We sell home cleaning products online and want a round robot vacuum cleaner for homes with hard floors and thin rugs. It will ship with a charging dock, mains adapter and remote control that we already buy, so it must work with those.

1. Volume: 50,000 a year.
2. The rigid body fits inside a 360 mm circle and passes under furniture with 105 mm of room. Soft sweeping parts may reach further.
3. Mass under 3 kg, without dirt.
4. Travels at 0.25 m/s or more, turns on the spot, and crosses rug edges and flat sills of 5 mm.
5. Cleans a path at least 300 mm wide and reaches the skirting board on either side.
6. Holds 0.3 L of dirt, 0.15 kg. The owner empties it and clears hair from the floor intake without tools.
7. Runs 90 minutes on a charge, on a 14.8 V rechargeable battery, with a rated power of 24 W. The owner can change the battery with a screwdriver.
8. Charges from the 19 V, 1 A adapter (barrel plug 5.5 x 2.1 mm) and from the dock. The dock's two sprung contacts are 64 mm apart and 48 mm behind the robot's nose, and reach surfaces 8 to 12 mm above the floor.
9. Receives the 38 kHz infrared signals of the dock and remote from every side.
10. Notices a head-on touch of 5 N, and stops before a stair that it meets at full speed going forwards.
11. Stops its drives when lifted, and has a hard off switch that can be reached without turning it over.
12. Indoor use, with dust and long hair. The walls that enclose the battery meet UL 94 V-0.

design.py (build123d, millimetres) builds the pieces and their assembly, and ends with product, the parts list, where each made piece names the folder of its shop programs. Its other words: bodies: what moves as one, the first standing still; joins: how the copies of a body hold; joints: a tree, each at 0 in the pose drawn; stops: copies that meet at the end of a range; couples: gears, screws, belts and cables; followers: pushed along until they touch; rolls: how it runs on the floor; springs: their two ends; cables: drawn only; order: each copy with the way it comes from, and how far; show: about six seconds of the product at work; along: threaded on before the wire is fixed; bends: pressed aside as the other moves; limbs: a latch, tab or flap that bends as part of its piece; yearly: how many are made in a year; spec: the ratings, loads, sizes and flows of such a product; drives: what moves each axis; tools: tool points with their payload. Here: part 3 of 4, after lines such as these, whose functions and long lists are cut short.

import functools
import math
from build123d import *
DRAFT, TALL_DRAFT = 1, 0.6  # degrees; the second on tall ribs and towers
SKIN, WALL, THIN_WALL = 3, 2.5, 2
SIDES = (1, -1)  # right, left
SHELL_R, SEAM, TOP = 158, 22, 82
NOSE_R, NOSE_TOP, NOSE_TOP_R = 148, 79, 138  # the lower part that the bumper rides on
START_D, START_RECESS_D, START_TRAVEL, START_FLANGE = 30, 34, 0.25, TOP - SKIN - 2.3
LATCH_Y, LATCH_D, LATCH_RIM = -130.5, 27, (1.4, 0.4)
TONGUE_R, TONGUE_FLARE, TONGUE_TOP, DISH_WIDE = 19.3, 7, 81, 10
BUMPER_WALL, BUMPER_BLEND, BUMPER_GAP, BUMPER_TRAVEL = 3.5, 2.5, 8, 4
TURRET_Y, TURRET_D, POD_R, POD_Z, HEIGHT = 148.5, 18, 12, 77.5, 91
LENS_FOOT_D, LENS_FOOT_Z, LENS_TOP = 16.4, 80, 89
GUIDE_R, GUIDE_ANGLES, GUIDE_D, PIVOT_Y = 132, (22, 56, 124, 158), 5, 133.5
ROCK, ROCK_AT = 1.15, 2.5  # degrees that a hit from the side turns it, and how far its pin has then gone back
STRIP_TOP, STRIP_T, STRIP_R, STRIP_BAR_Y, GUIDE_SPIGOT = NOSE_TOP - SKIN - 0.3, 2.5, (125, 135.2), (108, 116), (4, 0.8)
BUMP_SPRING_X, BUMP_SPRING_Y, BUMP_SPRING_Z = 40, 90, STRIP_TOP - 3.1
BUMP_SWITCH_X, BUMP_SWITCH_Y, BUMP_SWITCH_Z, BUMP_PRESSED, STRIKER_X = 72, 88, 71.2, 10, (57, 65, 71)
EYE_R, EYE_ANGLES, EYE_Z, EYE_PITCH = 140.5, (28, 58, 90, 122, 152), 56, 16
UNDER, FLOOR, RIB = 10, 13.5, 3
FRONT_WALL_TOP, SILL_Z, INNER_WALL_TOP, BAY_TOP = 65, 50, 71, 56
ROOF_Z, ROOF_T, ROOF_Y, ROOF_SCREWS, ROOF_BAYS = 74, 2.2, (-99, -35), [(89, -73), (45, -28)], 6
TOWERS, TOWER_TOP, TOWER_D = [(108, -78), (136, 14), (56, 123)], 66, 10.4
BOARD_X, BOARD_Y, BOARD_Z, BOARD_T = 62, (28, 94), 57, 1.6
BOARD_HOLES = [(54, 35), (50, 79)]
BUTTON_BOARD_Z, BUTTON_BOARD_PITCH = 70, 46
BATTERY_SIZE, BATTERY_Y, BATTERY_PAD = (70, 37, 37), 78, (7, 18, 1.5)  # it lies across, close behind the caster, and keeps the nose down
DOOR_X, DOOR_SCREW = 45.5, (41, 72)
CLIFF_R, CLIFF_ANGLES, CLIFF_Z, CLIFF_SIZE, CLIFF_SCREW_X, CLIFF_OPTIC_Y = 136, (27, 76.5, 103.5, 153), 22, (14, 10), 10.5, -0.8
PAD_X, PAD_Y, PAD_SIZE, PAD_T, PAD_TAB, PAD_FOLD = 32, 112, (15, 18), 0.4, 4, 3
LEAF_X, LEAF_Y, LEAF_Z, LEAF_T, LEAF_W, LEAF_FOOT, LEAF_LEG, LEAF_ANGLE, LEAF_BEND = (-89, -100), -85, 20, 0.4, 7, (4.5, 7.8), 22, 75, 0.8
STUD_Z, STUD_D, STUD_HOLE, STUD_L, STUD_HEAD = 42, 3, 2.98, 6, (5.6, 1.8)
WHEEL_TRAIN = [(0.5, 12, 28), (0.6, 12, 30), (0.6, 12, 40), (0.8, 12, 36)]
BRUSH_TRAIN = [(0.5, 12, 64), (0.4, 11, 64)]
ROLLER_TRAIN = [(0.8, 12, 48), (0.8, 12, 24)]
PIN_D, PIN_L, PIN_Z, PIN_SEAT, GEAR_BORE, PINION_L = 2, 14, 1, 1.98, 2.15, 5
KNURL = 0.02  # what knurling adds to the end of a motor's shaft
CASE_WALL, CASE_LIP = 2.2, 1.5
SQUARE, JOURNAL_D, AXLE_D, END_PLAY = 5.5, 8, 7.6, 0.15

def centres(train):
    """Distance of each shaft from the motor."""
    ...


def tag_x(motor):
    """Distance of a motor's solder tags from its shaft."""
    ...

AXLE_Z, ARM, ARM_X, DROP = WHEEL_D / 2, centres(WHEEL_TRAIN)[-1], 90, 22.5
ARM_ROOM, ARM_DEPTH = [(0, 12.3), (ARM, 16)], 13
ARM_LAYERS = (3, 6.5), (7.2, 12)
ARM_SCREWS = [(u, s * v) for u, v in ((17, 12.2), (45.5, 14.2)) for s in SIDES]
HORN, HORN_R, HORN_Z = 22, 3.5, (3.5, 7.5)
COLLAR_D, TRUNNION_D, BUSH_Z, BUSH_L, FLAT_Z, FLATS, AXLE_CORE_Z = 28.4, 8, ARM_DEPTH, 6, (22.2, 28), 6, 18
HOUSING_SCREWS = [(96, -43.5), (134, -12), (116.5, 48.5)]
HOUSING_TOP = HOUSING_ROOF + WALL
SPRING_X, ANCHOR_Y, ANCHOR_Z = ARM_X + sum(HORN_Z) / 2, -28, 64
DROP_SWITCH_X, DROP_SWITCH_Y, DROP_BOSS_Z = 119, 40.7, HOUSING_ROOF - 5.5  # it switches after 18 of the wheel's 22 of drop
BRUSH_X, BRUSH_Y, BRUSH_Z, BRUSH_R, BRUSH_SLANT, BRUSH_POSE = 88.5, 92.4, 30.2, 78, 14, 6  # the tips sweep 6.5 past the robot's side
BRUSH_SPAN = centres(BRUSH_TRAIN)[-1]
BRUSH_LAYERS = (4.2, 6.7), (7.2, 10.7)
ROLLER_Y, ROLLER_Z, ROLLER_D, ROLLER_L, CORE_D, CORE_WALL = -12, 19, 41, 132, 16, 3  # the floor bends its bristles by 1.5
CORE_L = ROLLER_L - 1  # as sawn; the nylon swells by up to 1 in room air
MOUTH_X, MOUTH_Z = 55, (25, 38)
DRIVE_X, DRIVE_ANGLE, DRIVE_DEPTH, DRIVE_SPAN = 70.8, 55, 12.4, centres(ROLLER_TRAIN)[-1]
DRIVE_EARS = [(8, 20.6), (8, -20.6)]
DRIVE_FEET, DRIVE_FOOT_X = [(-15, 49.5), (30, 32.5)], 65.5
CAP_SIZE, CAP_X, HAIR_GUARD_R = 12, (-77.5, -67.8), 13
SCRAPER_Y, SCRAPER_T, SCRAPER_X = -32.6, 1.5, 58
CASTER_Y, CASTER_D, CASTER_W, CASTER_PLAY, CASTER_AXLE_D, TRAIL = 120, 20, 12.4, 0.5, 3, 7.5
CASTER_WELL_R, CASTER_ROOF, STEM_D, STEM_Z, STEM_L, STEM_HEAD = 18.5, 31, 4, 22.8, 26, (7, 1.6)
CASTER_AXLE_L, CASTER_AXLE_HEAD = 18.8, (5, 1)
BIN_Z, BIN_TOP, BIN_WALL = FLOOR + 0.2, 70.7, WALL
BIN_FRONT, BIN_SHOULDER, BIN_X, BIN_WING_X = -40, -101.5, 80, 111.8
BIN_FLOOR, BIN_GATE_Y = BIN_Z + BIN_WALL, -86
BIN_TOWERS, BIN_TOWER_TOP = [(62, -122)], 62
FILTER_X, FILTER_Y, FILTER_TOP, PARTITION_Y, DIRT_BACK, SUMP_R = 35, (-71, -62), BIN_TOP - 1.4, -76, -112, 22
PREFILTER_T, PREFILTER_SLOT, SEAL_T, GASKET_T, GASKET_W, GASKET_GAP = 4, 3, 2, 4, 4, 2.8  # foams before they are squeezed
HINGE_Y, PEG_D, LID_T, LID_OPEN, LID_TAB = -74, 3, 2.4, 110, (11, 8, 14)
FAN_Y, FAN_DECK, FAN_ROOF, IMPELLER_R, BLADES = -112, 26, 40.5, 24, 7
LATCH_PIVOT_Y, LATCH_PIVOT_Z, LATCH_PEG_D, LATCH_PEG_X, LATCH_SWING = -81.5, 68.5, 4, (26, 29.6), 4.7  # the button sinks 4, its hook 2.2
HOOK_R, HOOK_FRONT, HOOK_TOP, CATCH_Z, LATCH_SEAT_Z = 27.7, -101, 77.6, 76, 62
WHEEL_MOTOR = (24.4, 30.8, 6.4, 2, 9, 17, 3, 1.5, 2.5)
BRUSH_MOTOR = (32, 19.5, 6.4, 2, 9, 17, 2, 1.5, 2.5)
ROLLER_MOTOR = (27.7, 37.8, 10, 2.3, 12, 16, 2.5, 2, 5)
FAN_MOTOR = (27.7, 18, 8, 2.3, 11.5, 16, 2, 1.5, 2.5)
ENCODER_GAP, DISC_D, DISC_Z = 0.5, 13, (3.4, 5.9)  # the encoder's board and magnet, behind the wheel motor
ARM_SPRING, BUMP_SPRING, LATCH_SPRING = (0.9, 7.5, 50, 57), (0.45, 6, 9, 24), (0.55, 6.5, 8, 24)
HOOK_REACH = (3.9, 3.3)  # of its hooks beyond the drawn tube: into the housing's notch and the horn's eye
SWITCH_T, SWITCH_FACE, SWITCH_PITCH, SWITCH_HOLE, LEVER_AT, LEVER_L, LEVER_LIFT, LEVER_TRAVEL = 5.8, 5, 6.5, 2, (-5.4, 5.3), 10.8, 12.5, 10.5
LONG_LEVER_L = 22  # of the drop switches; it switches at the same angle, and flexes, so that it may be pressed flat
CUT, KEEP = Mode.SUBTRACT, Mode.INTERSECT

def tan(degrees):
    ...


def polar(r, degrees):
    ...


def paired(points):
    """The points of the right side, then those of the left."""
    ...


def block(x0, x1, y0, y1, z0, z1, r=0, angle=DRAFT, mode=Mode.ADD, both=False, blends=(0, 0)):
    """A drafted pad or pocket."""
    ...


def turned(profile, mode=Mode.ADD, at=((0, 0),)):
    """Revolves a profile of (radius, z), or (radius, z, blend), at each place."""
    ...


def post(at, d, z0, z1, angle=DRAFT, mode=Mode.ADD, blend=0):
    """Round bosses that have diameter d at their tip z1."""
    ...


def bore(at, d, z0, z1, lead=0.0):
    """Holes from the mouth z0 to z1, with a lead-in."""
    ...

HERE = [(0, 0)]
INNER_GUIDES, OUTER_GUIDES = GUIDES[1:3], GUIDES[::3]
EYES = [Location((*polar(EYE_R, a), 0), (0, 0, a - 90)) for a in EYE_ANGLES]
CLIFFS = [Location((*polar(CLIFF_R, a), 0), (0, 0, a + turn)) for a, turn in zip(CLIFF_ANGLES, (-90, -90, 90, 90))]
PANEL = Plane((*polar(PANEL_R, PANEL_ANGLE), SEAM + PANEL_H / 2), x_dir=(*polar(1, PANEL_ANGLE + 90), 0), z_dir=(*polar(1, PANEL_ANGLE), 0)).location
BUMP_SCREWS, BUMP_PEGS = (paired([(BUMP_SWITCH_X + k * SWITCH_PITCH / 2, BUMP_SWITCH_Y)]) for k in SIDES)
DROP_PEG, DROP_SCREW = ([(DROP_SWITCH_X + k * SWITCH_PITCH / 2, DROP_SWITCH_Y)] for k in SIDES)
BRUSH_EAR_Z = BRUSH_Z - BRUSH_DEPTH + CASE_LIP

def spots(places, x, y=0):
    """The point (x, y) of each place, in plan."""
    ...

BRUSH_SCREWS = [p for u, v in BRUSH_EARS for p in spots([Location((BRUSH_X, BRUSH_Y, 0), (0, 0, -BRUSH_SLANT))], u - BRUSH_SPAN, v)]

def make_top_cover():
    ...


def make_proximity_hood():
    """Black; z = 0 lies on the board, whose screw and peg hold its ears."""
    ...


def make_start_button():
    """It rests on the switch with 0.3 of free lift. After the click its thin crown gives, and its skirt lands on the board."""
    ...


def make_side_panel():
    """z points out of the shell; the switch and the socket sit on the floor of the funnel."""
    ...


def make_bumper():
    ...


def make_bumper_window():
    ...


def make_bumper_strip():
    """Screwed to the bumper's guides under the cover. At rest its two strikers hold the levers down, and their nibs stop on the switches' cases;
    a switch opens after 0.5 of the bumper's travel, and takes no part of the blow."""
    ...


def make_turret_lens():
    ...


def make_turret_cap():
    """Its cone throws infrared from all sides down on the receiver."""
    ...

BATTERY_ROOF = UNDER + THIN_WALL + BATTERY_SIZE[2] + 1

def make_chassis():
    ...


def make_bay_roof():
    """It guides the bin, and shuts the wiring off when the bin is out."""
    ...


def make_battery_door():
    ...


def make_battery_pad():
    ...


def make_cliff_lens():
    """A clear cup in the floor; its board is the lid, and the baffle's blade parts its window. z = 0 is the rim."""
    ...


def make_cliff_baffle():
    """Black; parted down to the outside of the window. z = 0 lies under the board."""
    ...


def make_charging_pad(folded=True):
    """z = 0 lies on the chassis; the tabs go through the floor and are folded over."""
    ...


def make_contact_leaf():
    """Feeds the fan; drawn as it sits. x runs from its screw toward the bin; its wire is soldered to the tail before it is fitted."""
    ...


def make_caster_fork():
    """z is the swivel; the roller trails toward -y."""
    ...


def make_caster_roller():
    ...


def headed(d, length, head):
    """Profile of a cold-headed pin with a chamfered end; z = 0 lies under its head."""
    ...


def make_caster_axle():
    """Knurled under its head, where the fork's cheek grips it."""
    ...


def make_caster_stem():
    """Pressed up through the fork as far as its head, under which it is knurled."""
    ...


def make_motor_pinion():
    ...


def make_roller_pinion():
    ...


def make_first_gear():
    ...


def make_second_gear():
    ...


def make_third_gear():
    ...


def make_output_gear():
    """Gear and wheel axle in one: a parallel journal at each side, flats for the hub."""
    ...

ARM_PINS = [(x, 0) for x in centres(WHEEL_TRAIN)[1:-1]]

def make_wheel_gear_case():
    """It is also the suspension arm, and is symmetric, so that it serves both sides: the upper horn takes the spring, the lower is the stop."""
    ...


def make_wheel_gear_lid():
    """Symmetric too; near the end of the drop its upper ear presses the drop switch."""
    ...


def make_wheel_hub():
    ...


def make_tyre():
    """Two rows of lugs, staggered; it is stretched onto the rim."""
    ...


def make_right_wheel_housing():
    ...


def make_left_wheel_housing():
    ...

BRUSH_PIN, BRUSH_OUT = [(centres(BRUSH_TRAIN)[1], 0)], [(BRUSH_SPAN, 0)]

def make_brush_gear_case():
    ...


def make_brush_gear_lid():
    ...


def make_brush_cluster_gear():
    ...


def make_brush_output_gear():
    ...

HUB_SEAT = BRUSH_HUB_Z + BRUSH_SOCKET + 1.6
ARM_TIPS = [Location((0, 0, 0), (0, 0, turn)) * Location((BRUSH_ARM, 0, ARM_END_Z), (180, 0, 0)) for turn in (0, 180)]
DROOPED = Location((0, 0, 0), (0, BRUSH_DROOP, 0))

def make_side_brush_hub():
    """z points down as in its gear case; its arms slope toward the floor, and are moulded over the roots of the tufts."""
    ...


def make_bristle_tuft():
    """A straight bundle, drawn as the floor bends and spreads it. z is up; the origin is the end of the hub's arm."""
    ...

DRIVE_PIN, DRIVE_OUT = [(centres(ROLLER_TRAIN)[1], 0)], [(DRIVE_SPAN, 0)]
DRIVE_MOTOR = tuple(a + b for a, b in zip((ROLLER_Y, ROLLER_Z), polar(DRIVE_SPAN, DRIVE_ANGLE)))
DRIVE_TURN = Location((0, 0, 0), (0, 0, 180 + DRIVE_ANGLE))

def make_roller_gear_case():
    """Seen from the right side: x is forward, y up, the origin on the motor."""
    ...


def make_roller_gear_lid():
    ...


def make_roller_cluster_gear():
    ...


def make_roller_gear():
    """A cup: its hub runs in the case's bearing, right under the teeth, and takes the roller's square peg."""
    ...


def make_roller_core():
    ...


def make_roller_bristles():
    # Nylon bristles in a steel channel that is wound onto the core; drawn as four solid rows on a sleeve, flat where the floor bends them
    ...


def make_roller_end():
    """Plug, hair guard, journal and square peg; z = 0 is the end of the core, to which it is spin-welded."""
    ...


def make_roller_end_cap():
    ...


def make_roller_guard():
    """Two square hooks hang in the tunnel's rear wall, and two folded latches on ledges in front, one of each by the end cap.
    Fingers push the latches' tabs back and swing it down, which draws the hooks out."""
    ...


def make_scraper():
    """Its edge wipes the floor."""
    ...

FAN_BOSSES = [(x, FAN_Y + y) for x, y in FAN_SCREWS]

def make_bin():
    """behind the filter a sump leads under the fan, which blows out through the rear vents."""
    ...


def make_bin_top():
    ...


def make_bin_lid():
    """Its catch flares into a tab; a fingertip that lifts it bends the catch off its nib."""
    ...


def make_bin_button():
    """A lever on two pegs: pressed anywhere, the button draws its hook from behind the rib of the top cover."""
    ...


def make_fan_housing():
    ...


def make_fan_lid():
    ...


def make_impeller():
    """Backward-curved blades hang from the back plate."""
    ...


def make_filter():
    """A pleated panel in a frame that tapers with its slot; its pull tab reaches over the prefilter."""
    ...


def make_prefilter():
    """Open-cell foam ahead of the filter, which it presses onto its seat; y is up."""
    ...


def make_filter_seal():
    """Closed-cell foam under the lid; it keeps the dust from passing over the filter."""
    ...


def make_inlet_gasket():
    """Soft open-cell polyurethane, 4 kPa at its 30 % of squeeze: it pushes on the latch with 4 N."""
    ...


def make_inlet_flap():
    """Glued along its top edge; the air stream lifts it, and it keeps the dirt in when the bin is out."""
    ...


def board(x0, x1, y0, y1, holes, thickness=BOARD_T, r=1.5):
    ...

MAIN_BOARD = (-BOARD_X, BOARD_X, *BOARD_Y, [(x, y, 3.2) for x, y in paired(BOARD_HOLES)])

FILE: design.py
BUTTON_BOARD = (-27, 27, -9, 9, [(x, y, 2.4) for x, y in paired([(BUTTON_BOARD_PITCH / 2, 0)])])
EYE_BOARD = (-11.5, 11.5, -15, 4, [(EYE_PITCH / 2, 0, 2.4), (-EYE_PITCH / 2, 0, 2.1)])
CLIFF_BOARD = (-11, CLIFF_SCREW_X + 3, -5.5, 6, [(CLIFF_SCREW_X, 0, 2.4), (-CLIFF_SIZE[0] / 2 - 1.5, 0, 1.9)])
ENCODER_BOARD, ENCODER_T = (-11, 11, -10, 14.6, [(0, 0, 7.2), *[(s * tag_x(WHEEL_MOTOR), 0, 2.5) for s in SIDES]]), 1.2
RECEIVER_D, RECEIVER_T = 13.6, 1

# Middle of the pins of each keyed socket (JST PH; XH for fan and charging, VH for battery, switch and roller); pairs stand on the right and are mirrored.
# Turret and button have a spare fourth way to the right of their three, so that their plugs and the sensors' don't swap
SOCKETS = {"battery": (0, 50.5), "switch": (-2, 43), "jack": (28, 32.5), "roller": (13, 43), "button": (-16, 32), "fan": (-28, 32.5), "pads": (0, 81.5),
           "turret": (-6, 90), "front eye": (6, 90)}
SOCKET_PAIRS = {"side eye": (58, 44.5), "wheel": (58, 57), "side cliff": (58, 69.5), "drop": (41, 32), "bump": (58, 85.5), "corner eye": (49, 90),
                "brush": (29, 90), "front cliff": (18.5, 90)}
EYE_SOCKET, CLIFF_SOCKET, BUTTON_SOCKET, ENCODER_SOCKET, RECEIVER_PADS = (0, -11), (0, 2.6), (0, -6), (0, 8.9), (0, 2.8)


def make_main_board():
    with BuildPart() as pcb:
        board(*MAIN_BOARD)
    return pcb.part


def make_button_board():
    with BuildPart() as pcb:
        board(*BUTTON_BOARD)
    return pcb.part


def make_proximity_board():
    with BuildPart() as pcb:
        board(*EYE_BOARD)
    return pcb.part


def make_cliff_board():
    with BuildPart() as pcb:
        board(*CLIFF_BOARD)
    return pcb.part


def make_encoder_board():
    """Soldered onto the wheel motor's tags."""
    with BuildPart() as pcb:
        board(*ENCODER_BOARD, ENCODER_T, 3)
    return pcb.part


def make_receiver_board():
    with BuildPart() as pcb:
        post(HERE, RECEIVER_D, 0, RECEIVER_T, 0)
    return pcb.part


def make_contact_stud():
    with BuildPart() as stud:
        turned(headed(STUD_D, STUD_L, STUD_HEAD))
    return stud.part


# ---------------------------------------------------------------- springs

ARM_SPRING_ENDS = Vector(SPRING_X, ANCHOR_Y + 0.15, ANCHOR_Z), Vector(SPRING_X, ARM - HORN_R - 0.15, AXLE_Z + HORN)
ARM_SPRING_L = (ARM_SPRING_ENDS[1] - ARM_SPRING_ENDS[0]).length
ARM_SPRING_HOOKS = [end + Vector(0, s * reach, 0) for end, s, reach in zip(ARM_SPRING_ENDS, (-1, 1), HOOK_REACH)]
BUMP_SPRING_L = STRIP_BAR_Y[0] - BUMP_SPRING_Y
LATCH_SPRING_L = TONGUE_TOP - THIN_WALL - LATCH_SEAT_Z


def coil(spring, length):
    with BuildPart() as tube:
        with BuildSketch():
            Circle(spring[1] / 2)
            Circle(spring[1] / 2 - spring[0], mode=CUT)
        extrude(amount=length)
    return tube.part


def make_suspension_spring():
    return coil(ARM_SPRING, ARM_SPRING_L)


def make_bumper_spring():
    return coil(BUMP_SPRING, BUMP_SPRING_L)


def make_latch_spring():
    return coil(LATCH_SPRING, LATCH_SPRING_L)


# ---------------------------------------------------------------- bought parts

SCREW_HEADS = {1.7: (3.2, 1.4), 2: (4, 1.6), 2.2: (4.2, 1.83), 2.5: (5, 2.1), 2.9: (5.5, 2.41), 3: (5.6, 2.4)}


@functools.cache
def screw(d, length):
    """Pan head with a cross recess; 1.7, 2.2 and 2.9 form their own thread, which locks them."""
    (head, high), point = SCREW_HEADS[d], (0.8 * d, 0.1 * d) if d in (1.7, 2.2, 2.9) else (0.12 * d, 0.38 * d)
    with BuildPart() as part:
        turned([(0, -length), (point[1], -length), (d / 2, point[0] - length), (d / 2, 0), (head / 2, 0), (head / 2, 0.55 * high), (0.33 * head, high), (0, high)])
        with PolarLocations(0, 2, angular_range=180):
            block(-0.26 * head, 0.26 * head, -0.06 * head, 0.06 * head, high, 0.4 * high, angle=0, mode=CUT)
    return part.part


@functools.cache
def dowel(d, length):
    with BuildPart() as pin:
        post(HERE, d, 0, length, 0)
        chamfer(pin.edges().filter_by(GeomType.CIRCLE), d / 10)
    return pin.part

def motor_can(motor, rear_shaft=False):
    """The face lies on z = 0, the can below it; the screws stand on y."""
    d, long, boss, shaft, _, pitch, thread, high, tag = motor
    with BuildPart() as can:
        turned([(0, high), (boss / 2, high), (boss / 2, 0), (d / 2 - 0.8, 0), (d / 2, -0.8), (d / 2, 3 - long), (d / 2 - 0.4, 3 - long), (d / 2 - 0.4, -long),
                (3.5, -long), (3.5, -long - 1.5), (0, -long - 1.5)])
        for x in (-tag_x(motor), tag_x(motor)):
            block(x - 0.2, x + 0.2, -1.2, 1.2, -long, -long - tag, angle=0)  # terminals
        bore(HERE, shaft + 0.04, high, -long - 3 if rear_shaft else -3)
        bore([(0, s * pitch / 2) for s in SIDES], thread, 0, -3.5)
    return can.part


def motor_shaft(motor, rear_shaft=False):
    long, shaft, out = motor[1], motor[3], motor[4]
    with BuildPart() as rotor:
        post(HERE, shaft, -long - ENCODER_GAP - DISC_Z[1] if rear_shaft else -2.9, out, 0)
        post(HERE, shaft + KNURL, 2.5, out, 0)
    return rotor.part


def make_encoder_disc():
    with BuildPart() as disc:
        post(HERE, DISC_D, *DISC_Z, 0)
        bore(HERE, WHEEL_MOTOR[3] - 0.02, *DISC_Z, 0.2)
    return disc.part


def make_bush():
    with BuildPart() as bush:
        post(HERE, 12, 0, BUSH_L, 0)
        bore(HERE, JOURNAL_D, 0, BUSH_L)
        chamfer(bush.edges().filter_by(GeomType.CIRCLE), 0.3)
    return bush.part


def make_battery():
    """Four cells, two by two, in a shrunk sleeve with their protection board."""
    w, l, h = BATTERY_SIZE
    with BuildPart() as pack:
        block(-w / 2, w / 2, -l / 2, l / 2, 0, h, angle=0)
        fillet(pack.edges().filter_by(Axis.X), 9)
    return pack.part


def make_microswitch():
    with BuildPart() as case:
        block(-6.4, 6.4, -1.5, SWITCH_FACE, 0, SWITCH_T, 0.4, 0)
        bore(paired([(SWITCH_PITCH / 2, 0)]), SWITCH_HOLE, 0, SWITCH_T)
        with Locations((*LEVER_AT, SWITCH_T / 2)):
            Cylinder(0.65, 3.4, mode=CUT)
        with Locations(*[(x, -3.25, SWITCH_T / 2) for x in (-5.08, 0, 5.08)]):
            Box(0.5, 3.5, 1.2)
    return case.part


def make_microswitch_lever(length):
    """Along x from its hinge."""
    with BuildPart() as lever:
        Cylinder(0.6, 3.2)
        with Locations((length / 2, 0, 0)):
            Box(length, 0.3, 3.2)
    return lever.part


def make_tact_switch():
    with BuildPart() as body:
        block(-3, 3, -3, 3, 0, 3.5, angle=0)
        bore(HERE, 3.7, 3.5, 2.7 - START_TRAVEL)
        for y in (-2.25, 2.25):
            block(-4.5, 4.5, y - 0.35, y + 0.35, 0, 0.3, angle=0)
    return body.part


def make_tact_plunger():
    with BuildPart() as plunger:
        post(HERE, 3.5, 2.7, 5, 0)
    return plunger.part


ROCKER_AT, ROCKER_TILT, SOCKET_AT = (0, 8, 0), 11, (0, -7, 0)


def make_power_switch():
    with BuildPart() as housing:
        block(-7.5, 7.5, -5.25, 5.25, 0, 1.5, 1, 0)
        block(-6.6, 6.6, -4.1, 4.1, 0, -10.5, angle=0)
        with BuildSketch(Plane.XZ):
            Polygon((6.55, -2), (7.3, -2.4), (6.55, -6.8), align=None)  # snap wedges
            mirror(about=Plane.YZ)
        extrude(amount=1.9, both=True)
        block(-5.6, 5.6, -3.4, 3.4, -5, 2, angle=0, mode=CUT)
        with Locations((0, 0, 0.75)):
            Cylinder(0.65, 7.7, rotation=(90, 0, 0), mode=CUT)
        with Locations((0, 0, -13.5), (5, 0, -13.5)):
            Box(0.8, 2.8, 6)
    return housing.part


def make_power_rocker():
    """About its pivot, level."""
    r, dip = 5.45, 1.05
    with BuildPart() as rocker:
        with BuildSketch(Plane.XZ):
            Circle(r)
            Polygon((0, dip), (r, dip + r * tan(ROCKER_TILT)), (r, -2), (-r, -2), (-r, dip + r * tan(ROCKER_TILT)), align=None, mode=KEEP)
        extrude(amount=3.25, both=True)
        Cylinder(0.6, 7.6, rotation=(90, 0, 0))
    return rocker.part


def make_charging_socket():
    with BuildPart() as socket:
        turned([(0, -13), (3.25, -13), (3.25, -8), (4, -8), (4, 0), (5, 0), (5, 2), (2.85, 2), (2.85, -7), (1, -7), (1, 1), (0, 1)])
    return socket.part


def make_socket_nut():
    with BuildPart() as nut:
        with BuildSketch():
            RegularPolygon(6.5, 6, major_radius=False)
            Circle(4, mode=CUT)
        extrude(amount=4)
    return nut.part


# ---------------------------------------------------------------- places

FLIP = Location((0, 0, 0), (0, 180, 0))


def at(x, y, z=0, turn=0):
    return Location((x, y, z), (0, 0, turn))


def aimed(origin, z_dir, x_dir=(1, 0, 0)):
    return Plane(origin, x_dir=x_dir, z_dir=z_dir).location


def driven_down(points, z):
    return [at(x, y, z) for x, y in points]


def driven_up(points, z):
    return [at(x, y, z) * FLIP for x, y in points]


def lever_place(switch, pressed=0):
    return switch * at(*LEVER_AT, SWITCH_T / 2, LEVER_LIFT - pressed)


def motor_screws(face, motor, plate):
    return [face * at(0, s * motor[5] / 2, plate) for s in SIDES]


def on_bin_front(depth, way):
    """On the bin's leaning front wall, in the middle of its inlet."""
    z = sum(MOUTH_Z) / 2
    return aimed((0, BIN_FRONT - depth + (z - BIN_Z) * tan(TALL_DRAFT), z), Vector(0, 1, -tan(TALL_DRAFT)) * way)


ARMS = [aimed((s * ARM_X, ARM, AXLE_Z), (s, 0, 0), (0, -1, 0)) for s in SIDES]
ARM_MOTORS = [arm * at(0, 0, 0, turn) for arm, turn in zip(ARMS, (180, 0))]
ENCODERS = [motor * at(0, 0, -WHEEL_MOTOR[1] - ENCODER_GAP) * FLIP for motor in ARM_MOTORS]
ARM_SHAFTS = [[arm * at(x, 0) for arm in ARMS] for x in centres(WHEEL_TRAIN)]
DROP_SWITCHES = [at(DROP_SWITCH_X, DROP_SWITCH_Y, HOUSING_TOP + SWITCH_T) * FLIP, at(-DROP_SWITCH_X, DROP_SWITCH_Y, HOUSING_TOP)]
BUMP_SWITCHES = [at(BUMP_SWITCH_X, BUMP_SWITCH_Y, BUMP_SWITCH_Z - SWITCH_T, 180), at(-BUMP_SWITCH_X, BUMP_SWITCH_Y, BUMP_SWITCH_Z, 180) * FLIP]
BRUSH_CASES = [aimed((s * BRUSH_X, BRUSH_Y, BRUSH_Z), (0, 0, -1), (*polar(s, -s * BRUSH_SLANT), 0)) * at(-BRUSH_SPAN, 0) for s in SIDES]
BRUSH_TURN = BRUSH_POSE * 360 / BRUSH_TRAIN[1][2]
BRUSHES = [case * at(BRUSH_SPAN, 0, 0, s * BRUSH_TURN) for case, s in zip(BRUSH_CASES, SIDES)]
DRIVE = aimed((DRIVE_X, *DRIVE_MOTOR), (1, 0, 0), (0, 1, 0))
TRAIN = DRIVE * DRIVE_TURN
ROLLER = TRAIN * at(DRIVE_SPAN, 0, -DRIVE_X)
CASTER = at(0, CASTER_Y)
CASTER_AXLE = aimed((0, CASTER_Y - TRAIL, CASTER_D / 2), (1, 0, 0), (0, 1, 0))
FAN = at(0, FAN_Y)
FAN_FACE = at(0, FAN_Y, FAN_ROOF + THIN_WALL, 90) * FLIP
ROCKER = PANEL * at(*ROCKER_AT) * Location((0, 0, 0.75), (0, ROCKER_TILT, 0))
FLAP = on_bin_front(BIN_WALL - 0.02, -1)
STUD_Y = BIN_SHOULDER + (STUD_Z - BIN_Z) * tan(TALL_DRAFT)


def mirrored(point, s):
    return [s * point[0], *point[1:]]


def spot(place, x=0, y=0, z=0):
    return list((place * at(x, y, z)).position)


def way(place, x=0, y=0, z=1):
    return list((place * at(x, y, z)).position - place.position)


if __name__ == "__main__":
    case, lid, pinion, hub, tyre = make_wheel_gear_case(), make_wheel_gear_lid(), make_motor_pinion(), make_wheel_hub(), make_tyre()
    first, second, third, output = make_first_gear(), make_second_gear(), make_third_gear(), make_output_gear()
    wheel_can, wheel_shaft, bush, arm_spring = motor_can(WHEEL_MOTOR, True), motor_shaft(WHEEL_MOTOR, True), make_bush(), make_suspension_spring()
    brush_case, brush_lid, brush_cluster, brush_output = make_brush_gear_case(), make_brush_gear_lid(), make_brush_cluster_gear(), make_brush_output_gear()
    brush_can, brush_shaft, brush_hub, tuft = motor_can(BRUSH_MOTOR), motor_shaft(BRUSH_MOTOR), make_side_brush_hub(), make_bristle_tuft()
    switch, lever, bump_spring, roller_end = make_microswitch(), make_microswitch_lever(LEVER_L), make_bumper_spring(), make_roller_end()
    long_lever, baffle, eye_hood = make_microswitch_lever(LONG_LEVER_L), make_cliff_baffle(), make_proximity_hood()
    cliff_lens, cliff_board, eye_board, encoder_board = make_cliff_lens(), make_cliff_board(), make_proximity_board(), make_encoder_board()
    disc, battery_pad, pad, leaf, stud = make_encoder_disc(), make_battery_pad(), make_charging_pad(), make_contact_leaf(), make_contact_stud()
    assembly = Compound(children=[
        at(0, 0) * make_chassis(),  # Chassis-1
        at(0, 0) * make_top_cover(),  # Top cover-1
        *[p * screw(2.9, 9.5) for p in driven_up(paired(TOWERS), TOWER_TOP - WALL)],  # Cover screw
        at(0, 0) * make_start_button(),  # Start button-1
        at(0, 0, BUTTON_BOARD_Z - BOARD_T) * make_button_board(),  # Button board-1
        at(0, 0, BUTTON_BOARD_Z) * make_tact_switch(),  # Tact switch-1
        at(0, 0, BUTTON_BOARD_Z) * make_tact_plunger(),  # Tact plunger-1
        *[p * screw(2.2, 6.5) for p in driven_up(paired([(BUTTON_BOARD_PITCH / 2, 0)]), BUTTON_BOARD_Z - BOARD_T)],  # Button board screw
        PANEL * make_side_panel(),  # Side panel-1
        PANEL * at(*ROCKER_AT) * make_power_switch(),  # Power switch-1
        ROCKER * make_power_rocker(),  # Power rocker-1
        PANEL * at(*SOCKET_AT) * make_charging_socket(),  # Charging socket-1
        PANEL * at(*SOCKET_AT[:2], -THIN_WALL - 4) * make_socket_nut(),  # Socket nut-1

        at(0, 0) * make_bumper(),  # Bumper-1
        at(0, 0) * make_bumper_window(),  # Bumper window-1
        at(0, TURRET_Y) * make_turret_lens(),  # Turret lens-1
        at(0, TURRET_Y) * make_turret_cap(),  # Turret cap-1
        at(0, TURRET_Y, LENS_FOOT_Z + 1.3) * make_receiver_board(),  # Receiver board-1
        at(0, 0) * make_bumper_strip(),  # Bumper strip-1
        *[p * screw(2.2, 6.5) for p in driven_up(INNER_GUIDES, STRIP_TOP - STRIP_T)],  # Strip screw
        *[p * screw(2.2, 6.5) for p in driven_up(OUTER_GUIDES, STRIP_TOP - STRIP_T + GUIDE_SPIGOT[1])],  # Strip screw
        *[aimed((s * BUMP_SPRING_X, BUMP_SPRING_Y, BUMP_SPRING_Z), (0, 1, 0)) * bump_spring for s in SIDES],  # Bumper spring
        *[p * switch for p in BUMP_SWITCHES],  # Bump switch
        *[lever_place(p, BUMP_PRESSED) * lever for p in BUMP_SWITCHES],  # Bump lever
        *[p * screw(1.7, 12) for p in driven_up(BUMP_SCREWS, BUMP_SWITCH_Z - SWITCH_T)],  # Bump switch screw
        *[p * at(0, 0, EYE_Z - BOARD_T) * eye_board for p in EYES],  # Proximity board
        *[p * at(0, 0, EYE_Z) * eye_hood for p in EYES],  # Proximity hood
        *[p * screw(2.2, 9.5) for p in driven_up(spots(EYES, EYE_PITCH / 2), EYE_Z - BOARD_T)],  # Proximity screw

        *[p * case for p in ARMS],  # Wheel gear case
        *[p * lid for p in ARMS],  # Wheel gear lid
        *[p * wheel_can for p in ARM_MOTORS],  # Wheel motor
        *[p * wheel_shaft for p in ARM_MOTORS],  # Wheel motor shaft
        *[p * encoder_board for p in ENCODERS],  # Encoder board
        *[p * disc for p in ENCODERS],  # Encoder disc
        *[p * screw(3, 5) for arm in ARMS for p in motor_screws(arm, WHEEL_MOTOR, THIN_WALL)],  # Wheel motor screw
        *[p * at(0, 0, ARM_LAYERS[0][0] - 0.5) * pinion for p in ARMS],  # Motor pinion
        *[arm * at(*p, PIN_Z) * dowel(PIN_D, PIN_L) for arm in ARMS for p in ARM_PINS],  # Wheel gear pin
        *[p * first for p in ARM_SHAFTS[1]],  # First gear
        *[p * second for p in ARM_SHAFTS[2]],  # Second gear
        *[p * third for p in ARM_SHAFTS[3]],  # Third gear
        *[p * output for p in ARM_SHAFTS[4]],  # Output gear
        *[p * at(0, 0, BUSH_Z) * bush for p in ARM_SHAFTS[4]],  # Axle bush
        *[arm * at(*p, ARM_DEPTH + THIN_WALL) * screw(2.2, 9.5) for arm in ARMS for p in ARM_SCREWS],  # Gear case screw
        *[p * hub for p in ARM_SHAFTS[4]],  # Wheel hub
        *[p * tyre for p in ARM_SHAFTS[4]],  # Tyre
        *[p * at(0, 0, FLAT_Z[1] + THIN_WALL) * screw(2.9, 9.5) for p in ARM_SHAFTS[4]],  # Wheel screw
        at(0, 0) * make_right_wheel_housing(),  # Right wheel housing-1
        at(0, 0) * make_left_wheel_housing(),  # Left wheel housing-1
        *[p * screw(2.9, 9.5) for p in driven_down(paired(HOUSING_SCREWS), AXLE_Z + WALL)],  # Housing screw
        *[aimed(mirrored(list(ARM_SPRING_ENDS[0]), s), ARM_SPRING_ENDS[1] - ARM_SPRING_ENDS[0]) * arm_spring for s in SIDES],  # Suspension spring
        *[p * switch for p in DROP_SWITCHES],  # Drop switch
        *[lever_place(p) * long_lever for p in DROP_SWITCHES],  # Drop lever
        *[p * screw(1.7, 12) for p in driven_down(paired(DROP_SCREW), HOUSING_TOP + SWITCH_T)],  # Drop switch screw

        CASTER * make_caster_fork(),  # Caster fork-1
        CASTER * at(0, 0, STEM_Z) * FLIP * make_caster_stem(),  # Caster stem-1
        CASTER_AXLE * make_caster_roller(),  # Caster roller-1
        CASTER_AXLE * at(0, 0, CASTER_AXLE_L / 2) * make_caster_axle(),  # Caster axle-1

        *[p * brush_case for p in BRUSH_CASES],  # Brush gear case
        *[p * brush_lid for p in BRUSH_CASES],  # Brush gear lid
        *[p * brush_can for p in BRUSH_CASES],  # Brush motor
        *[p * brush_shaft for p in BRUSH_CASES],  # Brush motor shaft
        *[p * screw(2, 5) for face in BRUSH_CASES for p in motor_screws(face, BRUSH_MOTOR, THIN_WALL)],  # Brush motor screw
        *[p * at(0, 0, BRUSH_LAYERS[0][0] - 1) * pinion for p in BRUSH_CASES],  # Motor pinion
        *[p * at(*BRUSH_PIN[0], PIN_Z) * dowel(PIN_D, PIN_L - 2) for p in BRUSH_CASES],  # Brush gear pin
        *[p * at(*BRUSH_PIN[0]) * brush_cluster for p in BRUSH_CASES],  # Brush cluster gear
        *[p * brush_output for p in BRUSHES],  # Brush output gear
        *[p * screw(2.2, 9.5) for p in driven_down(paired(BRUSH_SCREWS), BRUSH_EAR_Z + THIN_WALL)],  # Brush case screw
        *[p * brush_hub for p in BRUSHES],  # Side brush hub
        *[p * tip * tuft for p in BRUSHES for tip in ARM_TIPS],  # Bristle tuft
        *[p * at(0, 0, HUB_SEAT) * screw(2.2, 9.5) for p in BRUSHES],  # Side brush screw

        DRIVE * make_roller_gear_case(),  # Roller gear case-1
        TRAIN * make_roller_gear_lid(),  # Roller gear lid-1
        TRAIN * motor_can(ROLLER_MOTOR),  # Roller motor-1
        TRAIN * motor_shaft(ROLLER_MOTOR),  # Roller motor shaft-1
        *[p * screw(2.5, 5) for p in motor_screws(TRAIN, ROLLER_MOTOR, THIN_WALL)],  # Roller motor screw
        TRAIN * at(0, 0, ROLLER_MOTOR[4] - PINION_L) * make_roller_pinion(),  # Roller pinion-1
        TRAIN * at(*DRIVE_PIN[0], PIN_Z + 0.3) * dowel(PIN_D, PIN_L - 2),  # Roller gear pin-1
        TRAIN * at(*DRIVE_PIN[0]) * make_roller_cluster_gear(),  # Roller cluster gear-1
        TRAIN * at(DRIVE_SPAN, 0) * make_roller_gear(),  # Roller gear-1
        *[TRAIN * at(*p, DRIVE_DEPTH - CASE_LIP + THIN_WALL) * screw(2.2, 6.5) for p in DRIVE_EARS],  # Roller lid screw
        *[at(DRIVE_FOOT_X, y, z + 2.2) * screw(2.9, 9.5) for y, z in DRIVE_FEET],  # Roller drive screw
        ROLLER * make_roller_core(),  # Roller core-1
        ROLLER * make_roller_bristles(),  # Roller bristles-1
        *[ROLLER * p * at(0, 0, CORE_L / 2) * roller_end for p in (at(0, 0), FLIP)],  # Roller end
        aimed((CAP_X[1], ROLLER_Y, ROLLER_Z), (-1, 0, 0), (0, 1, 0)) * make_roller_end_cap(),  # Roller end cap-1
        at(0, 0) * make_roller_guard(),  # Roller guard-1
        aimed((0, SCRAPER_Y + SCRAPER_T / 2, 0), (0, -1, 0)) * make_scraper(),  # Scraper-1

        at(0, 0) * make_bin(),  # Bin-1
        at(0, 0) * make_bin_top(),  # Bin top-1
        *[p * screw(2.9, 9.5) for p in driven_up(paired(BIN_TOWERS), BIN_TOWER_TOP - WALL)],  # Bin screw
        at(0, 0) * make_bin_lid(),  # Bin lid-1
        at(0, LATCH_Y) * make_bin_button(),  # Bin button-1
        at(0, LATCH_Y, LATCH_SEAT_Z) * make_latch_spring(),  # Latch spring-1
        at(0, 0) * make_filter(),  # Filter-1
        aimed((0, FILTER_Y[1] + (PREFILTER_SLOT + PREFILTER_T) / 2, BIN_FLOOR + 0.05), (0, -1, tan(TALL_DRAFT))) * make_prefilter(),  # Prefilter-1
        at(0, 0, BIN_TOP - SEAL_T) * make_filter_seal(),  # Filter seal-1
        on_bin_front(0, 1) * make_inlet_gasket(),  # Inlet gasket-1
        FLAP * make_inlet_flap(),  # Inlet flap-1
        FAN * make_fan_housing(),  # Fan housing-1
        FAN * make_fan_lid(),  # Fan lid-1
        FAN * make_impeller(),  # Impeller-1
        FAN_FACE * motor_can(FAN_MOTOR),  # Fan motor-1
        FAN_FACE * motor_shaft(FAN_MOTOR),  # Fan motor shaft-1
        *[p * screw(2, 5) for p in motor_screws(FAN_FACE, FAN_MOTOR, THIN_WALL)],  # Fan motor screw
        *[p * screw(2.9, 25) for p in driven_down(FAN_BOSSES, FAN_ROOF + THIN_WALL)],  # Fan screw
        *[aimed((x, STUD_Y + 0.02, STUD_Z), (0, 1, 0)) * stud for x in LEAF_X],  # Contact stud
        *[at(x, LEAF_Y, LEAF_Z, -90) * leaf for x in LEAF_X],  # Contact leaf
        *[at(x, LEAF_Y, LEAF_Z + LEAF_T) * screw(2.2, 6.5) for x in LEAF_X],  # Contact screw

        at(0, 0) * make_bay_roof(),  # Bay roof-1
        *[p * screw(2.9, 9.5) for p in driven_down(paired(ROOF_SCREWS), BAY_TOP + WALL)],  # Roof screw

        at(0, 0, BOARD_Z) * make_main_board(),  # Main board-1
        *[p * screw(2.9, 9.5) for p in driven_down(paired(BOARD_HOLES), BOARD_Z + BOARD_T)],  # Board screw
        *[p * at(0, 0, CLIFF_Z) * cliff_lens for p in CLIFFS],  # Cliff lens
        *[p * at(0, 0, CLIFF_Z) * baffle for p in CLIFFS],  # Cliff baffle
        *[p * at(0, 0, CLIFF_Z) * cliff_board for p in CLIFFS],  # Cliff board
        *[p * screw(2.2, 9.5) for p in driven_down(spots(CLIFFS, CLIFF_SCREW_X), CLIFF_Z + BOARD_T)],  # Cliff screw
        *[at(s * PAD_X, PAD_Y, UNDER) * pad for s in SIDES],  # Charging pad
        at(0, BATTERY_Y, UNDER + THIN_WALL) * make_battery(),  # Battery-1
        *[at(s * 28, BATTERY_Y, BATTERY_ROOF - BATTERY_PAD[2]) * battery_pad for s in SIDES],  # Battery pad
        at(0, 0, UNDER) * make_battery_door(),  # Battery door-1
        *[p * screw(2.9, 9.5) for p in driven_up(paired([DOOR_SCREW]), UNDER)],  # Door screw
    ])


# ---------------------------------------------------------------- product

UP, DOWN, AHEAD, BACK, RIGHT, LEFT = [0, 0, 1], [0, 0, -1], [0, 1, 0], [0, -1, 0], [1, 0, 0], [-1, 0, 0]
HANDS = [(1, 1, "right"), (2, -1, "left")]  # copy number, sign of x, name
DARK, BLACK, RED, GEAR_WHITE = "#3c3c3e plastic", "#1e1e20 plastic", "#dc2234 plastic", "#ecebe4 plastic"


def made(material, finish, *names, **more):
    return {n: {"folder": n.lower().replace(" ", "_"), "material": material, "finish": finish, **more} for n in names}


def bought(what, *names, **more):
    return {n: {"bought": what, **more} for n in names}


def motor_unit(name, what, motor, grams):
    holes = [{"male": False, "d": motor[6], "pitch": {2: 0.4, 2.5: 0.45, 3: 0.5}[motor[6]], "from": [0, s * motor[5] / 2, 0],
              "to": [0, s * motor[5] / 2, -3.5]} for s in SIDES]
    what += ", suppressed, knurled shaft"
    return {**bought(what, name, material="steel", finish="zinc steel", grams=grams, threads=holes),
            **bought(what, name + " shaft", material="steel", finish="steel")}


def copies(name, count, k=1):
    """The k-th set of count copies."""
    return [f"{name}-{i + 1}" for i in range(count * (k - 1), count * k)]


def nth(k, *names):
    return [f"{n}-{k}" for n in names]


def hinge(name, on, place, **more):
    return {"name": name, "type": "hinge", "on": on, "moves": name, "at": spot(place), "axis": way(place), **more}


def slide(name, on, point, axis, travel, **more):
    return {"name": name, "type": "slide", "on": on, "moves": name, "at": point, "axis": axis, "range": [0, travel], **more}


def geared(train, joints, gears):
    """Each shaft of a train follows the next one toward the output."""
    return [{"follows": joints[i], "drive": joints[i + 1], "ratio": -b / a, "between": gears[i:i + 2]} for i, (_, a, b) in enumerate(train)][::-1]


def put(names, direction, travel=30):
    return {"put": [names] if isinstance(names, str) else names, "from": direction, "travel": travel}


def group(name, first, *steps):
    return {"group": name, "steps": [{"put": [first] if isinstance(first, str) else first}, *steps]}


def negative(direction):
    return [-v for v in direction]


pieces = {
    **made("ABS", RED, "Top cover"),
    **made("ABS", DARK, "Bumper"),
    **made("ABS", "#29292b plastic", "Bin button"),
    **made("ABS", DARK, "Bin", "Bin lid"),
    **made("ABS V0", BLACK, "Chassis", "Battery door"),
    **made("ABS", BLACK, "Side panel", "Bumper strip", "Bay roof", "Bin top", "Cliff baffle", "Proximity hood"),
    **made("PA6-GF30", BLACK, "Right wheel housing", "Left wheel housing", "Fan housing", "Fan lid"),
    **made("ABS", "grey plastic", "Wheel hub", "Roller guard"),
    **made("acetal (POM)", BLACK, "Wheel gear case", "Wheel gear lid", "Brush gear case", "Brush gear lid", "Roller gear case", "Roller gear lid"),
    **made("ABS", "#f2f2f2 plastic", "Turret cap"),
    **made("PC", "white plastic", "Start button"),
    **made("PC", "#55554e plastic", "Bumper window"),
    **made("PC", "clear", "Turret lens", "Cliff lens"),
    **made("acetal (POM)", GEAR_WHITE, "First gear", "Third gear", "Brush cluster gear", "Roller cluster gear", "Roller end cap", "Caster roller"),
    **made("PA6", GEAR_WHITE, "Second gear", "Output gear", "Brush output gear", "Roller gear", "Roller core", "Roller end", "Impeller"),
    **made("PA6", BLACK, "Caster fork"),
    **made("TPE", "black rubber", "Tyre", "Side brush hub"),
    **made("rubber EPDM", "black rubber", "Scraper", "Inlet flap"),
    **made("foam", "dark grey foam", "Prefilter", "Filter seal", "Battery pad"),
    **made("foam", "dark grey foam", "Inlet gasket", grade="soft open-cell polyurethane, 4 kPa at 30 % of squeeze"),
    **made("brass C360", "brass", "Motor pinion"),
    **made("sintered steel", "steel", "Roller pinion"),
    **made("brass C260", "nickel", "Contact stud"),
    **made("brass C260", "nickel", "Charging pad", set=True),
    **made("phosphor bronze", "nickel", "Contact leaf", flexible=True),
    **made("cold-heading steel C10C", "zinc steel", "Caster stem", "Caster axle"),
    **made("spring steel", "steel", "Suspension spring", "Bumper spring", "Latch spring"),
    **made("FR4", "green", "Main board", "Button board", "Proximity board", "Cliff board", "Receiver board", "Encoder board"),
    **motor_unit("Wheel motor", "brushed DC motor RK-370 with rear shaft, 12 V 0.17 A, 4840 rpm at 2.5 mN m, stall 18 mN m 1.1 A", WHEEL_MOTOR, 55),
    **motor_unit("Brush motor", "brushed DC motor 500, 12 V 0.1 A, 4650 rpm at 1.2 mN m, stall 6 mN m 0.4 A", BRUSH_MOTOR, 45),
    **motor_unit("Roller motor", "brushed DC motor RS-385, 12 V 0.8 A, 8000 rpm at 8 mN m, stall 50 mN m 4.3 A", ROLLER_MOTOR, 75),
    **motor_unit("Fan motor", "brushless fan motor with driver, 14.8 V 7 W, 11500 rpm, 3.9 mN m", FAN_MOTOR, 42),
    **bought("lithium-ion pack 4S1P 18650, 14.8 V 3000 mAh, with protection board and thermistor", "Battery", finish="blue plastic", grams=200),
    **bought("lever microswitch 12.8 x 5.8, 3 A", "Bump switch", material="pbt", finish="black plastic", grams=0.5),
    **bought("lever microswitch 12.8 x 5.8, 3 A", "Bump lever", material="stainless steel 301", finish="stainless steel", grams=0.1),
    **bought("lever microswitch 12.8 x 5.8, long lever, 3 A", "Drop switch", material="pbt", finish="black plastic", grams=0.5),
    **bought("lever microswitch 12.8 x 5.8, long lever, 3 A", "Drop lever", material="stainless steel 301", finish="stainless steel", grams=0.2),
    **bought("tactile switch 6 x 6 x 5, surface mount, 1.6 N", "Tact switch", "Tact plunger", material="pa6", finish="black plastic", grams=0.15),
    **bought("rocker switch KCD11, 15 x 10.5, 1-pole, 6 A", "Power switch", "Power rocker", material="pa66", finish="black plastic", grams=1),
    **bought("JACK 5.5x2.1", "Charging socket"),
    **bought("ISO4035 M8x1", "Socket nut"),
    **bought("sintered bronze bush 8 x 12 x 6", "Axle bush", material="sintered bronze SINT-A50, oil-soaked", finish="bronze, brass-coloured", grams=2.5),
    **bought("pleated air filter cartridge 70 x 53 x 9, with pull tab", "Filter", material="paper", finish="white paper", grams=10),
    **bought("nylon bristle tuft 2.4 x 68", "Bristle tuft", material="nylon bristles", finish="black plastic", grams=0.4),
    **bought("spiral strip brush 16 x 41 x 128, nylon bristles on a steel channel", "Roller bristles", material="nylon bristles", finish="black plastic", grams=30),
    **bought("magnet disc 13 x 2.5, bore 2, 8 poles", "Encoder disc", material="pa6 filled with ferrite", finish="dark grey plastic", grams=1),
    **bought("ISO2338 2x14", "Wheel gear pin"),
    **bought("ISO2338 2x12", "Brush gear pin", "Roller gear pin"),
    # The motors' screws come with a locking patch on their thread
    **bought("ISO7045 M3x5", "Wheel motor screw"),
    **bought("ISO7045 M2.5x5", "Roller motor screw"),
    **bought("ISO7045 M2x5", "Brush motor screw", "Fan motor screw"),
    **bought("TAPPING 2.9x25", "Fan screw"),
    **bought("TAPPING 2.9x9.5", "Cover screw", "Wheel screw", "Housing screw", "Roller drive screw", "Bin screw", "Roof screw", "Board screw", "Door screw"),
    **bought("TAPPING 2.2x9.5", "Gear case screw", "Brush case screw", "Side brush screw", "Cliff screw", "Proximity screw"),
    **bought("TAPPING 1.7x12", "Bump switch screw", "Drop switch screw"),
    **bought("TAPPING 2.2x6.5", "Button board screw", "Strip screw", "Roller lid screw", "Contact screw"),
}

bodies = {
    "frame": ["Chassis-1"],
    "bumper": [*nth(1, "Bumper", "Bumper window", "Turret lens", "Turret cap", "Receiver board", "Bumper strip"), *copies("Strip screw", 4)],
    "start button": nth(1, "Start button", "Tact plunger"),  # the button only rests on the plunger, which lifts it back
    "power rocker": ["Power rocker-1"],
    "caster": nth(1, "Caster fork", "Caster stem", "Caster axle"),
    "caster roller": ["Caster roller-1"],
    "roller": [*nth(1, "Roller core", "Roller bristles", "Roller gear"), *copies("Roller end", 2)],
    "roller cluster": ["Roller cluster gear-1"],
    "roller rotor": nth(1, "Roller motor shaft", "Roller pinion"),
    "bin": [*nth(1, "Bin", "Bin top", "Filter", "Prefilter", "Inlet gasket", "Inlet flap", "Fan housing", "Fan lid", "Fan motor", "Latch spring"),
            *[c for n in ("Bin screw", "Fan motor screw", "Fan screw", "Contact stud") for c in copies(n, 2)]],
    "bin lid": nth(1, "Bin lid", "Filter seal"),
    "bin button": ["Bin button-1"],
    "fan": nth(1, "Impeller", "Fan motor shaft"),
}
BIN_OUT = {"bin button": LATCH_SWING, "bin": 125}

joints = [
    {"name": "bumper", "type": "turn-slide", "on": "frame", "moves": "bumper", "at": [0, PIVOT_Y, NOSE_TOP - SKIN / 2], "axis": BACK, "about": UP,
     "range": {"slide": [0, BUMPER_TRAVEL], "turn": [-ROCK, ROCK]}, "after": {"bumper.slide": ROCK_AT}},
    slide("start button", "frame", [0, 0, TOP], DOWN, START_TRAVEL, holds_by=nth(1, "Tact plunger", "Tact switch")),
    hinge("power rocker", "frame", ROCKER * Location((0, 0, 0), (90, 0, 0)), range=[0, 2 * ROCKER_TILT], holds_by=nth(1, "Power rocker", "Power switch")),
    hinge("caster", "frame", CASTER * at(0, 0, CASTER_ROOF)),
    hinge("caster roller", "caster", CASTER_AXLE),
    hinge("roller", "frame", ROLLER * FLIP),  # its underside runs back, toward scraper and outlet
    hinge("roller cluster", "frame", TRAIN * at(*DRIVE_PIN[0]) * FLIP),
    hinge("roller rotor", "frame", TRAIN * FLIP),
    slide("bin", "frame", [0, FAN_Y, BIN_Z], BACK, BIN_OUT["bin"], comes_out=True, after={"bin button": LATCH_SWING}, holds_by=nth(1, "Bin button", "Top cover")),
    hinge("bin button", "bin", aimed((0, LATCH_PIVOT_Y, LATCH_PIVOT_Z), RIGHT, AHEAD), range=[0, LATCH_SWING]),
    hinge("bin lid", "bin", aimed((0, HINGE_Y, BIN_TOP), RIGHT, AHEAD), range=[0, LID_OPEN], after={**BIN_OUT, "lid catch": 4}, holds_by=nth(1, "Bin lid", "Bin")),
    hinge("fan", "bin", FAN_FACE),
]
joins = [
    ["Bumper window-1", "Bumper-1", "glue"], ["Turret lens-1", "Bumper-1", "glue"], ["Turret cap-1", "Turret lens-1", "glue"],
    ["Receiver board-1", "Turret lens-1", "glue"],
    ["Tact switch-1", "Button board-1", "solder"], ["Power switch-1", "Side panel-1", "snap"],
    ["Caster stem-1", "Caster fork-1", "press"], ["Caster axle-1", "Caster fork-1", "press"], ["Caster stem-1", "Chassis-1", "snap"],
    ["Roller pinion-1", "Roller motor shaft-1", "press"], ["Roller bristles-1", "Roller core-1", "press"],
    ["Roller gear pin-1", "Roller gear case-1", "press"],  # all gear pins are a push fit only, and are captive between two blind seats
    ["Roller guard-1", "Chassis-1", "snap"], ["Scraper-1", "Roller guard-1", "glue"],
    ["Impeller-1", "Fan motor shaft-1", "press"], ["Inlet gasket-1", "Bin-1", "glue"], ["Inlet flap-1", "Bin-1", "glue"],
    ["Filter seal-1", "Bin lid-1", "glue"], *[[pad, "Chassis-1", "glue"] for pad in copies("Battery pad", 2)],
    ["Filter-1", "Bin-1", "rests"], ["Prefilter-1", "Bin-1", "rests"],  # wedged in their slot by the foam, and pulled out by hand
]
couples = geared(ROLLER_TRAIN, ["roller rotor", "roller cluster", "roller"], nth(1, "Roller pinion", "Roller cluster gear", "Roller gear"))
# Ratings at the joint: the motor's torque times the ratio, with 0.9 efficiency a stage
drives = [
    {"joint": "roller", "by": nth(1, "Roller motor", "Roller motor shaft"), "rated": 0.05, "peak": 0.3, "speed": 6000, "brake": False},
    {"joint": "fan", "by": nth(1, "Fan motor", "Fan motor shaft"), "rated": 0.0039, "peak": 0.012, "speed": 69000, "brake": False},
]
stops = [
    {"joint": "bumper.slide", "at": 0, "between": nth(1, "Bumper strip", "Bump switch")},
    {"joint": "bumper.slide", "at": BUMPER_TRAVEL, "between": nth(1, "Bumper", "Top cover")},
    {"joint": "bin", "at": 0, "between": nth(1, "Bin", "Chassis")}, {"joint": "bin lid", "at": 0, "between": nth(1, "Bin lid", "Bin")},
    {"joint": "bin lid", "at": LID_OPEN, "between": nth(1, "Bin lid", "Bin top")},
    {"joint": "bin button", "at": 0, "between": nth(1, "Bin button", "Bin top")},
    {"joint": "bin button", "at": LATCH_SWING, "between": nth(1, "Bin button", "Fan lid")},
]
springs = [{"copy": "Latch spring-1", "from": ["bin", [0, LATCH_Y, LATCH_SEAT_Z]], "to": ["bin button", [0, LATCH_Y, LATCH_SEAT_Z + LATCH_SPRING_L]]}]
followers, wheel_steps, brush_steps = [], [], []

for k, s, side in HANDS:
    i, out, housing = k - 1, [s, 0, 0], f"{side.capitalize()} wheel housing-1"
    arm, shafts = f"{side} arm", [f"{side} {n}" for n in ("wheel rotor", "first gear", "second gear", "third gear", "wheel")]
    gears = nth(k, "Motor pinion", "First gear", "Second gear", "Third gear", "Output gear")
    brush_shafts = [f"{side} {n}" for n in ("brush rotor", "brush cluster", "brush")]
    brush_gears = [f"Motor pinion-{k + 2}", *nth(k, "Brush cluster gear", "Brush output gear")]
    pins, tufts = copies("Wheel gear pin", 3, k), copies("Bristle tuft", 2, k)
    bodies |= {
        arm: [*nth(k, "Wheel gear case", "Wheel gear lid", "Wheel motor", "Encoder board", "Axle bush"), *copies("Wheel motor screw", 2, k), *pins,
              *copies("Gear case screw", 4, k)],
        shafts[0]: [gears[0], *nth(k, "Wheel motor shaft", "Encoder disc")], **{shafts[n]: [gears[n]] for n in (1, 2, 3)},
        shafts[4]: nth(k, "Output gear", "Wheel hub", "Tyre", "Wheel screw"),
        brush_shafts[0]: [brush_gears[0], f"Brush motor shaft-{k}"], brush_shafts[1]: [brush_gears[1]],
        brush_shafts[2]: [*nth(k, "Brush output gear", "Side brush hub", "Side brush screw"), *tufts],
        f"{side} drop lever": [f"Drop lever-{k}"], f"{side} bump lever": [f"Bump lever-{k}"],
    }
    joints += [
        hinge(arm, "frame", aimed(spot(ARMS[i]), RIGHT, AHEAD), range=[0, DROP], lifted=True),
        *[hinge(name, arm, aimed(spot(ARM_SHAFTS[n][i]), LEFT, AHEAD)) for n, name in enumerate(shafts)],
        *[hinge(name, "frame", aimed(spot(BRUSH_CASES[i], x), [0, 0, s])) for name, x in zip(brush_shafts, centres(BRUSH_TRAIN))],
        hinge(f"{side} drop lever", "frame", lever_place(DROP_SWITCHES[i]) * FLIP, range=[0, LEVER_LIFT]),
        hinge(f"{side} bump lever", "frame", lever_place(BUMP_SWITCHES[i]) * FLIP, range=[-BUMP_PRESSED, LEVER_TRAVEL - BUMP_PRESSED]),
    ]
    joins += [
        [gears[0], f"Wheel motor shaft-{k}", "press"], *[[p, half, "press"] for p in pins for half in nth(k, "Wheel gear case", "Wheel gear lid")],
        [*nth(k, "Axle bush", "Wheel gear lid"), "press"], [*nth(k, "Tyre", "Wheel hub"), "press"],
        [*nth(k, "Encoder board", "Wheel motor"), "solder"], [*nth(k, "Encoder disc", "Wheel motor shaft"), "press"],
        [brush_gears[0], f"Brush motor shaft-{k}", "press"], [*nth(k, "Brush gear pin", "Brush gear case"), "press"],
        *[[f"Side brush hub-{k}", t, "overmould"] for t in tufts],
        [f"Roller end-{k}", "Roller core-1", "weld"], [f"Contact stud-{k}", "Bin-1", "press"],
        [f"Charging pad-{k}", "Chassis-1", "stake"],  # its two tabs are folded over
    ]
    couples += geared(WHEEL_TRAIN, shafts, gears) + geared(BRUSH_TRAIN, brush_shafts, brush_gears)
    drives += [
        {"joint": shafts[4], "by": nth(k, "Wheel motor", "Wheel motor shaft"), "rated": 0.095, "peak": 0.4, "speed": 490, "brake": False},
        {"joint": brush_shafts[2], "by": nth(k, "Brush motor", "Brush motor shaft"), "rated": 0.03, "peak": 0.14, "speed": 900, "brake": False},
    ]
    stops += [{"joint": arm, "at": 0, "between": [f"Wheel gear case-{k}", housing]}, {"joint": arm, "at": DROP, "between": [f"Wheel gear case-{k}", "Chassis-1"]}]
    followers += [
        {"joint": f"{side} drop lever", "between": nth(k, "Drop lever", "Wheel gear lid"), "toward": -1},
        {"joint": f"{side} bump lever", "between": [f"Bump lever-{k}", "Bumper strip-1"], "toward": -1},
    ]
    springs += [
        {"copy": f"Suspension spring-{k}", "from": ["frame", mirrored(list(ARM_SPRING_HOOKS[0]), s)], "to": [arm, mirrored(list(ARM_SPRING_HOOKS[1]), s)]},
        {"copy": f"Bumper spring-{k}", "from": ["frame", [s * BUMP_SPRING_X, BUMP_SPRING_Y, BUMP_SPRING_Z]],
         "to": ["bumper", [s * BUMP_SPRING_X, STRIP_BAR_Y[0], BUMP_SPRING_Z]]},
    ]
    wheel_steps += [
        group(f"{side} lid", f"Wheel gear lid-{k}", put(f"Axle bush-{k}", negative(out))),
        group(f"{side} tyred wheel", f"Wheel hub-{k}", put(f"Tyre-{k}", out)),
        group(f"{side} wheel module", f"Wheel gear case-{k}", put(pins, out), put(nth(k, "Wheel motor", "Wheel motor shaft"), negative(out)),
              put(copies("Wheel motor screw", 2, k), out),
              *[put(gears[n], out) for n in (0, 1, 3, 2, 4)], *[put(n, negative(out)) for n in nth(k, "Encoder board", "Encoder disc")],
              put(f"@{side} lid", out), put(copies("Gear case screw", 4, k), out), put(f"@{side} tyred wheel", out), put(f"Wheel screw-{k}", out)),
        put(f"@{side} wheel module", UP, 80), put(housing, UP, 60), put(copies("Housing screw", 3, k), UP, 50),
        put(nth(k, "Drop switch", "Drop lever"), UP), put(f"Drop switch screw-{k}", UP), put(f"Suspension spring-{k}", UP),
    ]
    brush_steps += [
        group(f"{side} brush drive", f"Brush gear case-{k}", put(f"Brush gear pin-{k}", DOWN), put(nth(k, "Brush motor", "Brush motor shaft"), UP),
              put(copies("Brush motor screw", 2, k), DOWN),
              *[put(g, DOWN) for g in brush_gears], put(f"Brush gear lid-{k}", DOWN)),
        put(f"@{side} brush drive", UP, 70), put(copies("Brush case screw", 3, k), UP, 60),
        # The tufts are laid in the mould and the hub is shot round them; here they go in afterward
        group(f"{side} side brush", f"Side brush hub-{k}", *[put(t, way(BRUSHES[i] * tip * DROOPED, 1, 0, 0), 15) for t, tip in zip(tufts, ARM_TIPS)]),
        put(f"@{side} side brush", DOWN), put(f"Side brush screw-{k}", DOWN),
    ]

order = [
    {"put": ["Chassis-1"]},
    put(copies("Charging pad", 2), DOWN), put(copies("Battery pad", 2), DOWN, 50),
    put(copies("Cliff lens", 4), UP, 60), put(copies("Cliff baffle", 4), UP, 60), put(copies("Cliff board", 4), UP, 60), put(copies("Cliff screw", 4), UP, 60),
    put(copies("Contact leaf", 2), UP, 60), put(copies("Contact screw", 2), UP, 60),
    group("caster wheel", "Caster fork-1", put("Caster stem-1", DOWN, 50), put("Caster roller-1", DOWN), put("Caster axle-1", RIGHT)),
    put("@caster wheel", DOWN, 50),
    *wheel_steps, *brush_steps,
    group("roller drive", "Roller gear case-1", put("Roller gear pin-1", RIGHT), put(nth(1, "Roller motor", "Roller motor shaft"), LEFT),
          put(copies("Roller motor screw", 2), RIGHT),
          *[put(n, RIGHT) for n in nth(1, "Roller gear", "Roller cluster gear", "Roller pinion", "Roller gear lid")], put(copies("Roller lid screw", 2), RIGHT)),
    put("@roller drive", UP, 80), put(copies("Roller drive screw", 2), UP, 50),
    group("roller brush", "Roller core-1", put("Roller bristles-1", RIGHT, 140), put("Roller end-1", RIGHT), put("Roller end-2", LEFT),
          put("Roller end cap-1", LEFT)),
    {"put": ["@roller brush"], "path": [[-5.2, 0, 0], [0, 0, -45]]},
    group("guard", "Roller guard-1", put("Scraper-1", DOWN)), put("@guard", DOWN),
    group("panel", "Side panel-1", put(nth(1, "Power switch", "Power rocker"), way(PANEL)), put("Charging socket-1", way(PANEL)),
          put("Socket nut-1", negative(way(PANEL)))),
    put("@panel", UP, 60),
    put("Bay roof-1", UP), put(copies("Roof screw", 4), UP),
    put("Main board-1", UP), put(copies("Board screw", 4), UP),
    group("fan motor unit", "Fan lid-1", put(nth(1, "Fan motor", "Fan motor shaft"), UP, 45), put(copies("Fan motor screw", 2), DOWN), put("Impeller-1", DOWN)),
    group("sealed lid", "Bin lid-1", put("Filter seal-1", DOWN)),
    group("dust bin", "Bin-1", put(copies("Contact stud", 2), AHEAD), put("Inlet gasket-1", AHEAD), {"put": ["Inlet flap-1"], "path": [[0, -5, 0], [0, 0, 60]]},
          put("Fan housing-1", UP, 60), put("@fan motor unit", UP, 60), put(copies("Fan screw", 2), UP, 60), put("Prefilter-1", UP, 60),
          put("Filter-1", UP, 60), put("Latch spring-1", UP), put("Bin button-1", UP),
          put("@sealed lid", UP), put("Bin top-1", UP, 60), put(copies("Bin screw", 2), DOWN, 60)),
    put("@dust bin", BACK, 130),
    group("turret", "Turret lens-1", put("Receiver board-1", UP), put("Turret cap-1", UP)),
    group("bumper shell", "Bumper-1", put("Bumper window-1", AHEAD, 130), put("@turret", UP)),
    group("button unit", "Button board-1", put(nth(1, "Tact switch", "Tact plunger"), UP)),
    group("strip", "Bumper strip-1", put(copies("Bumper spring", 2), UP)),
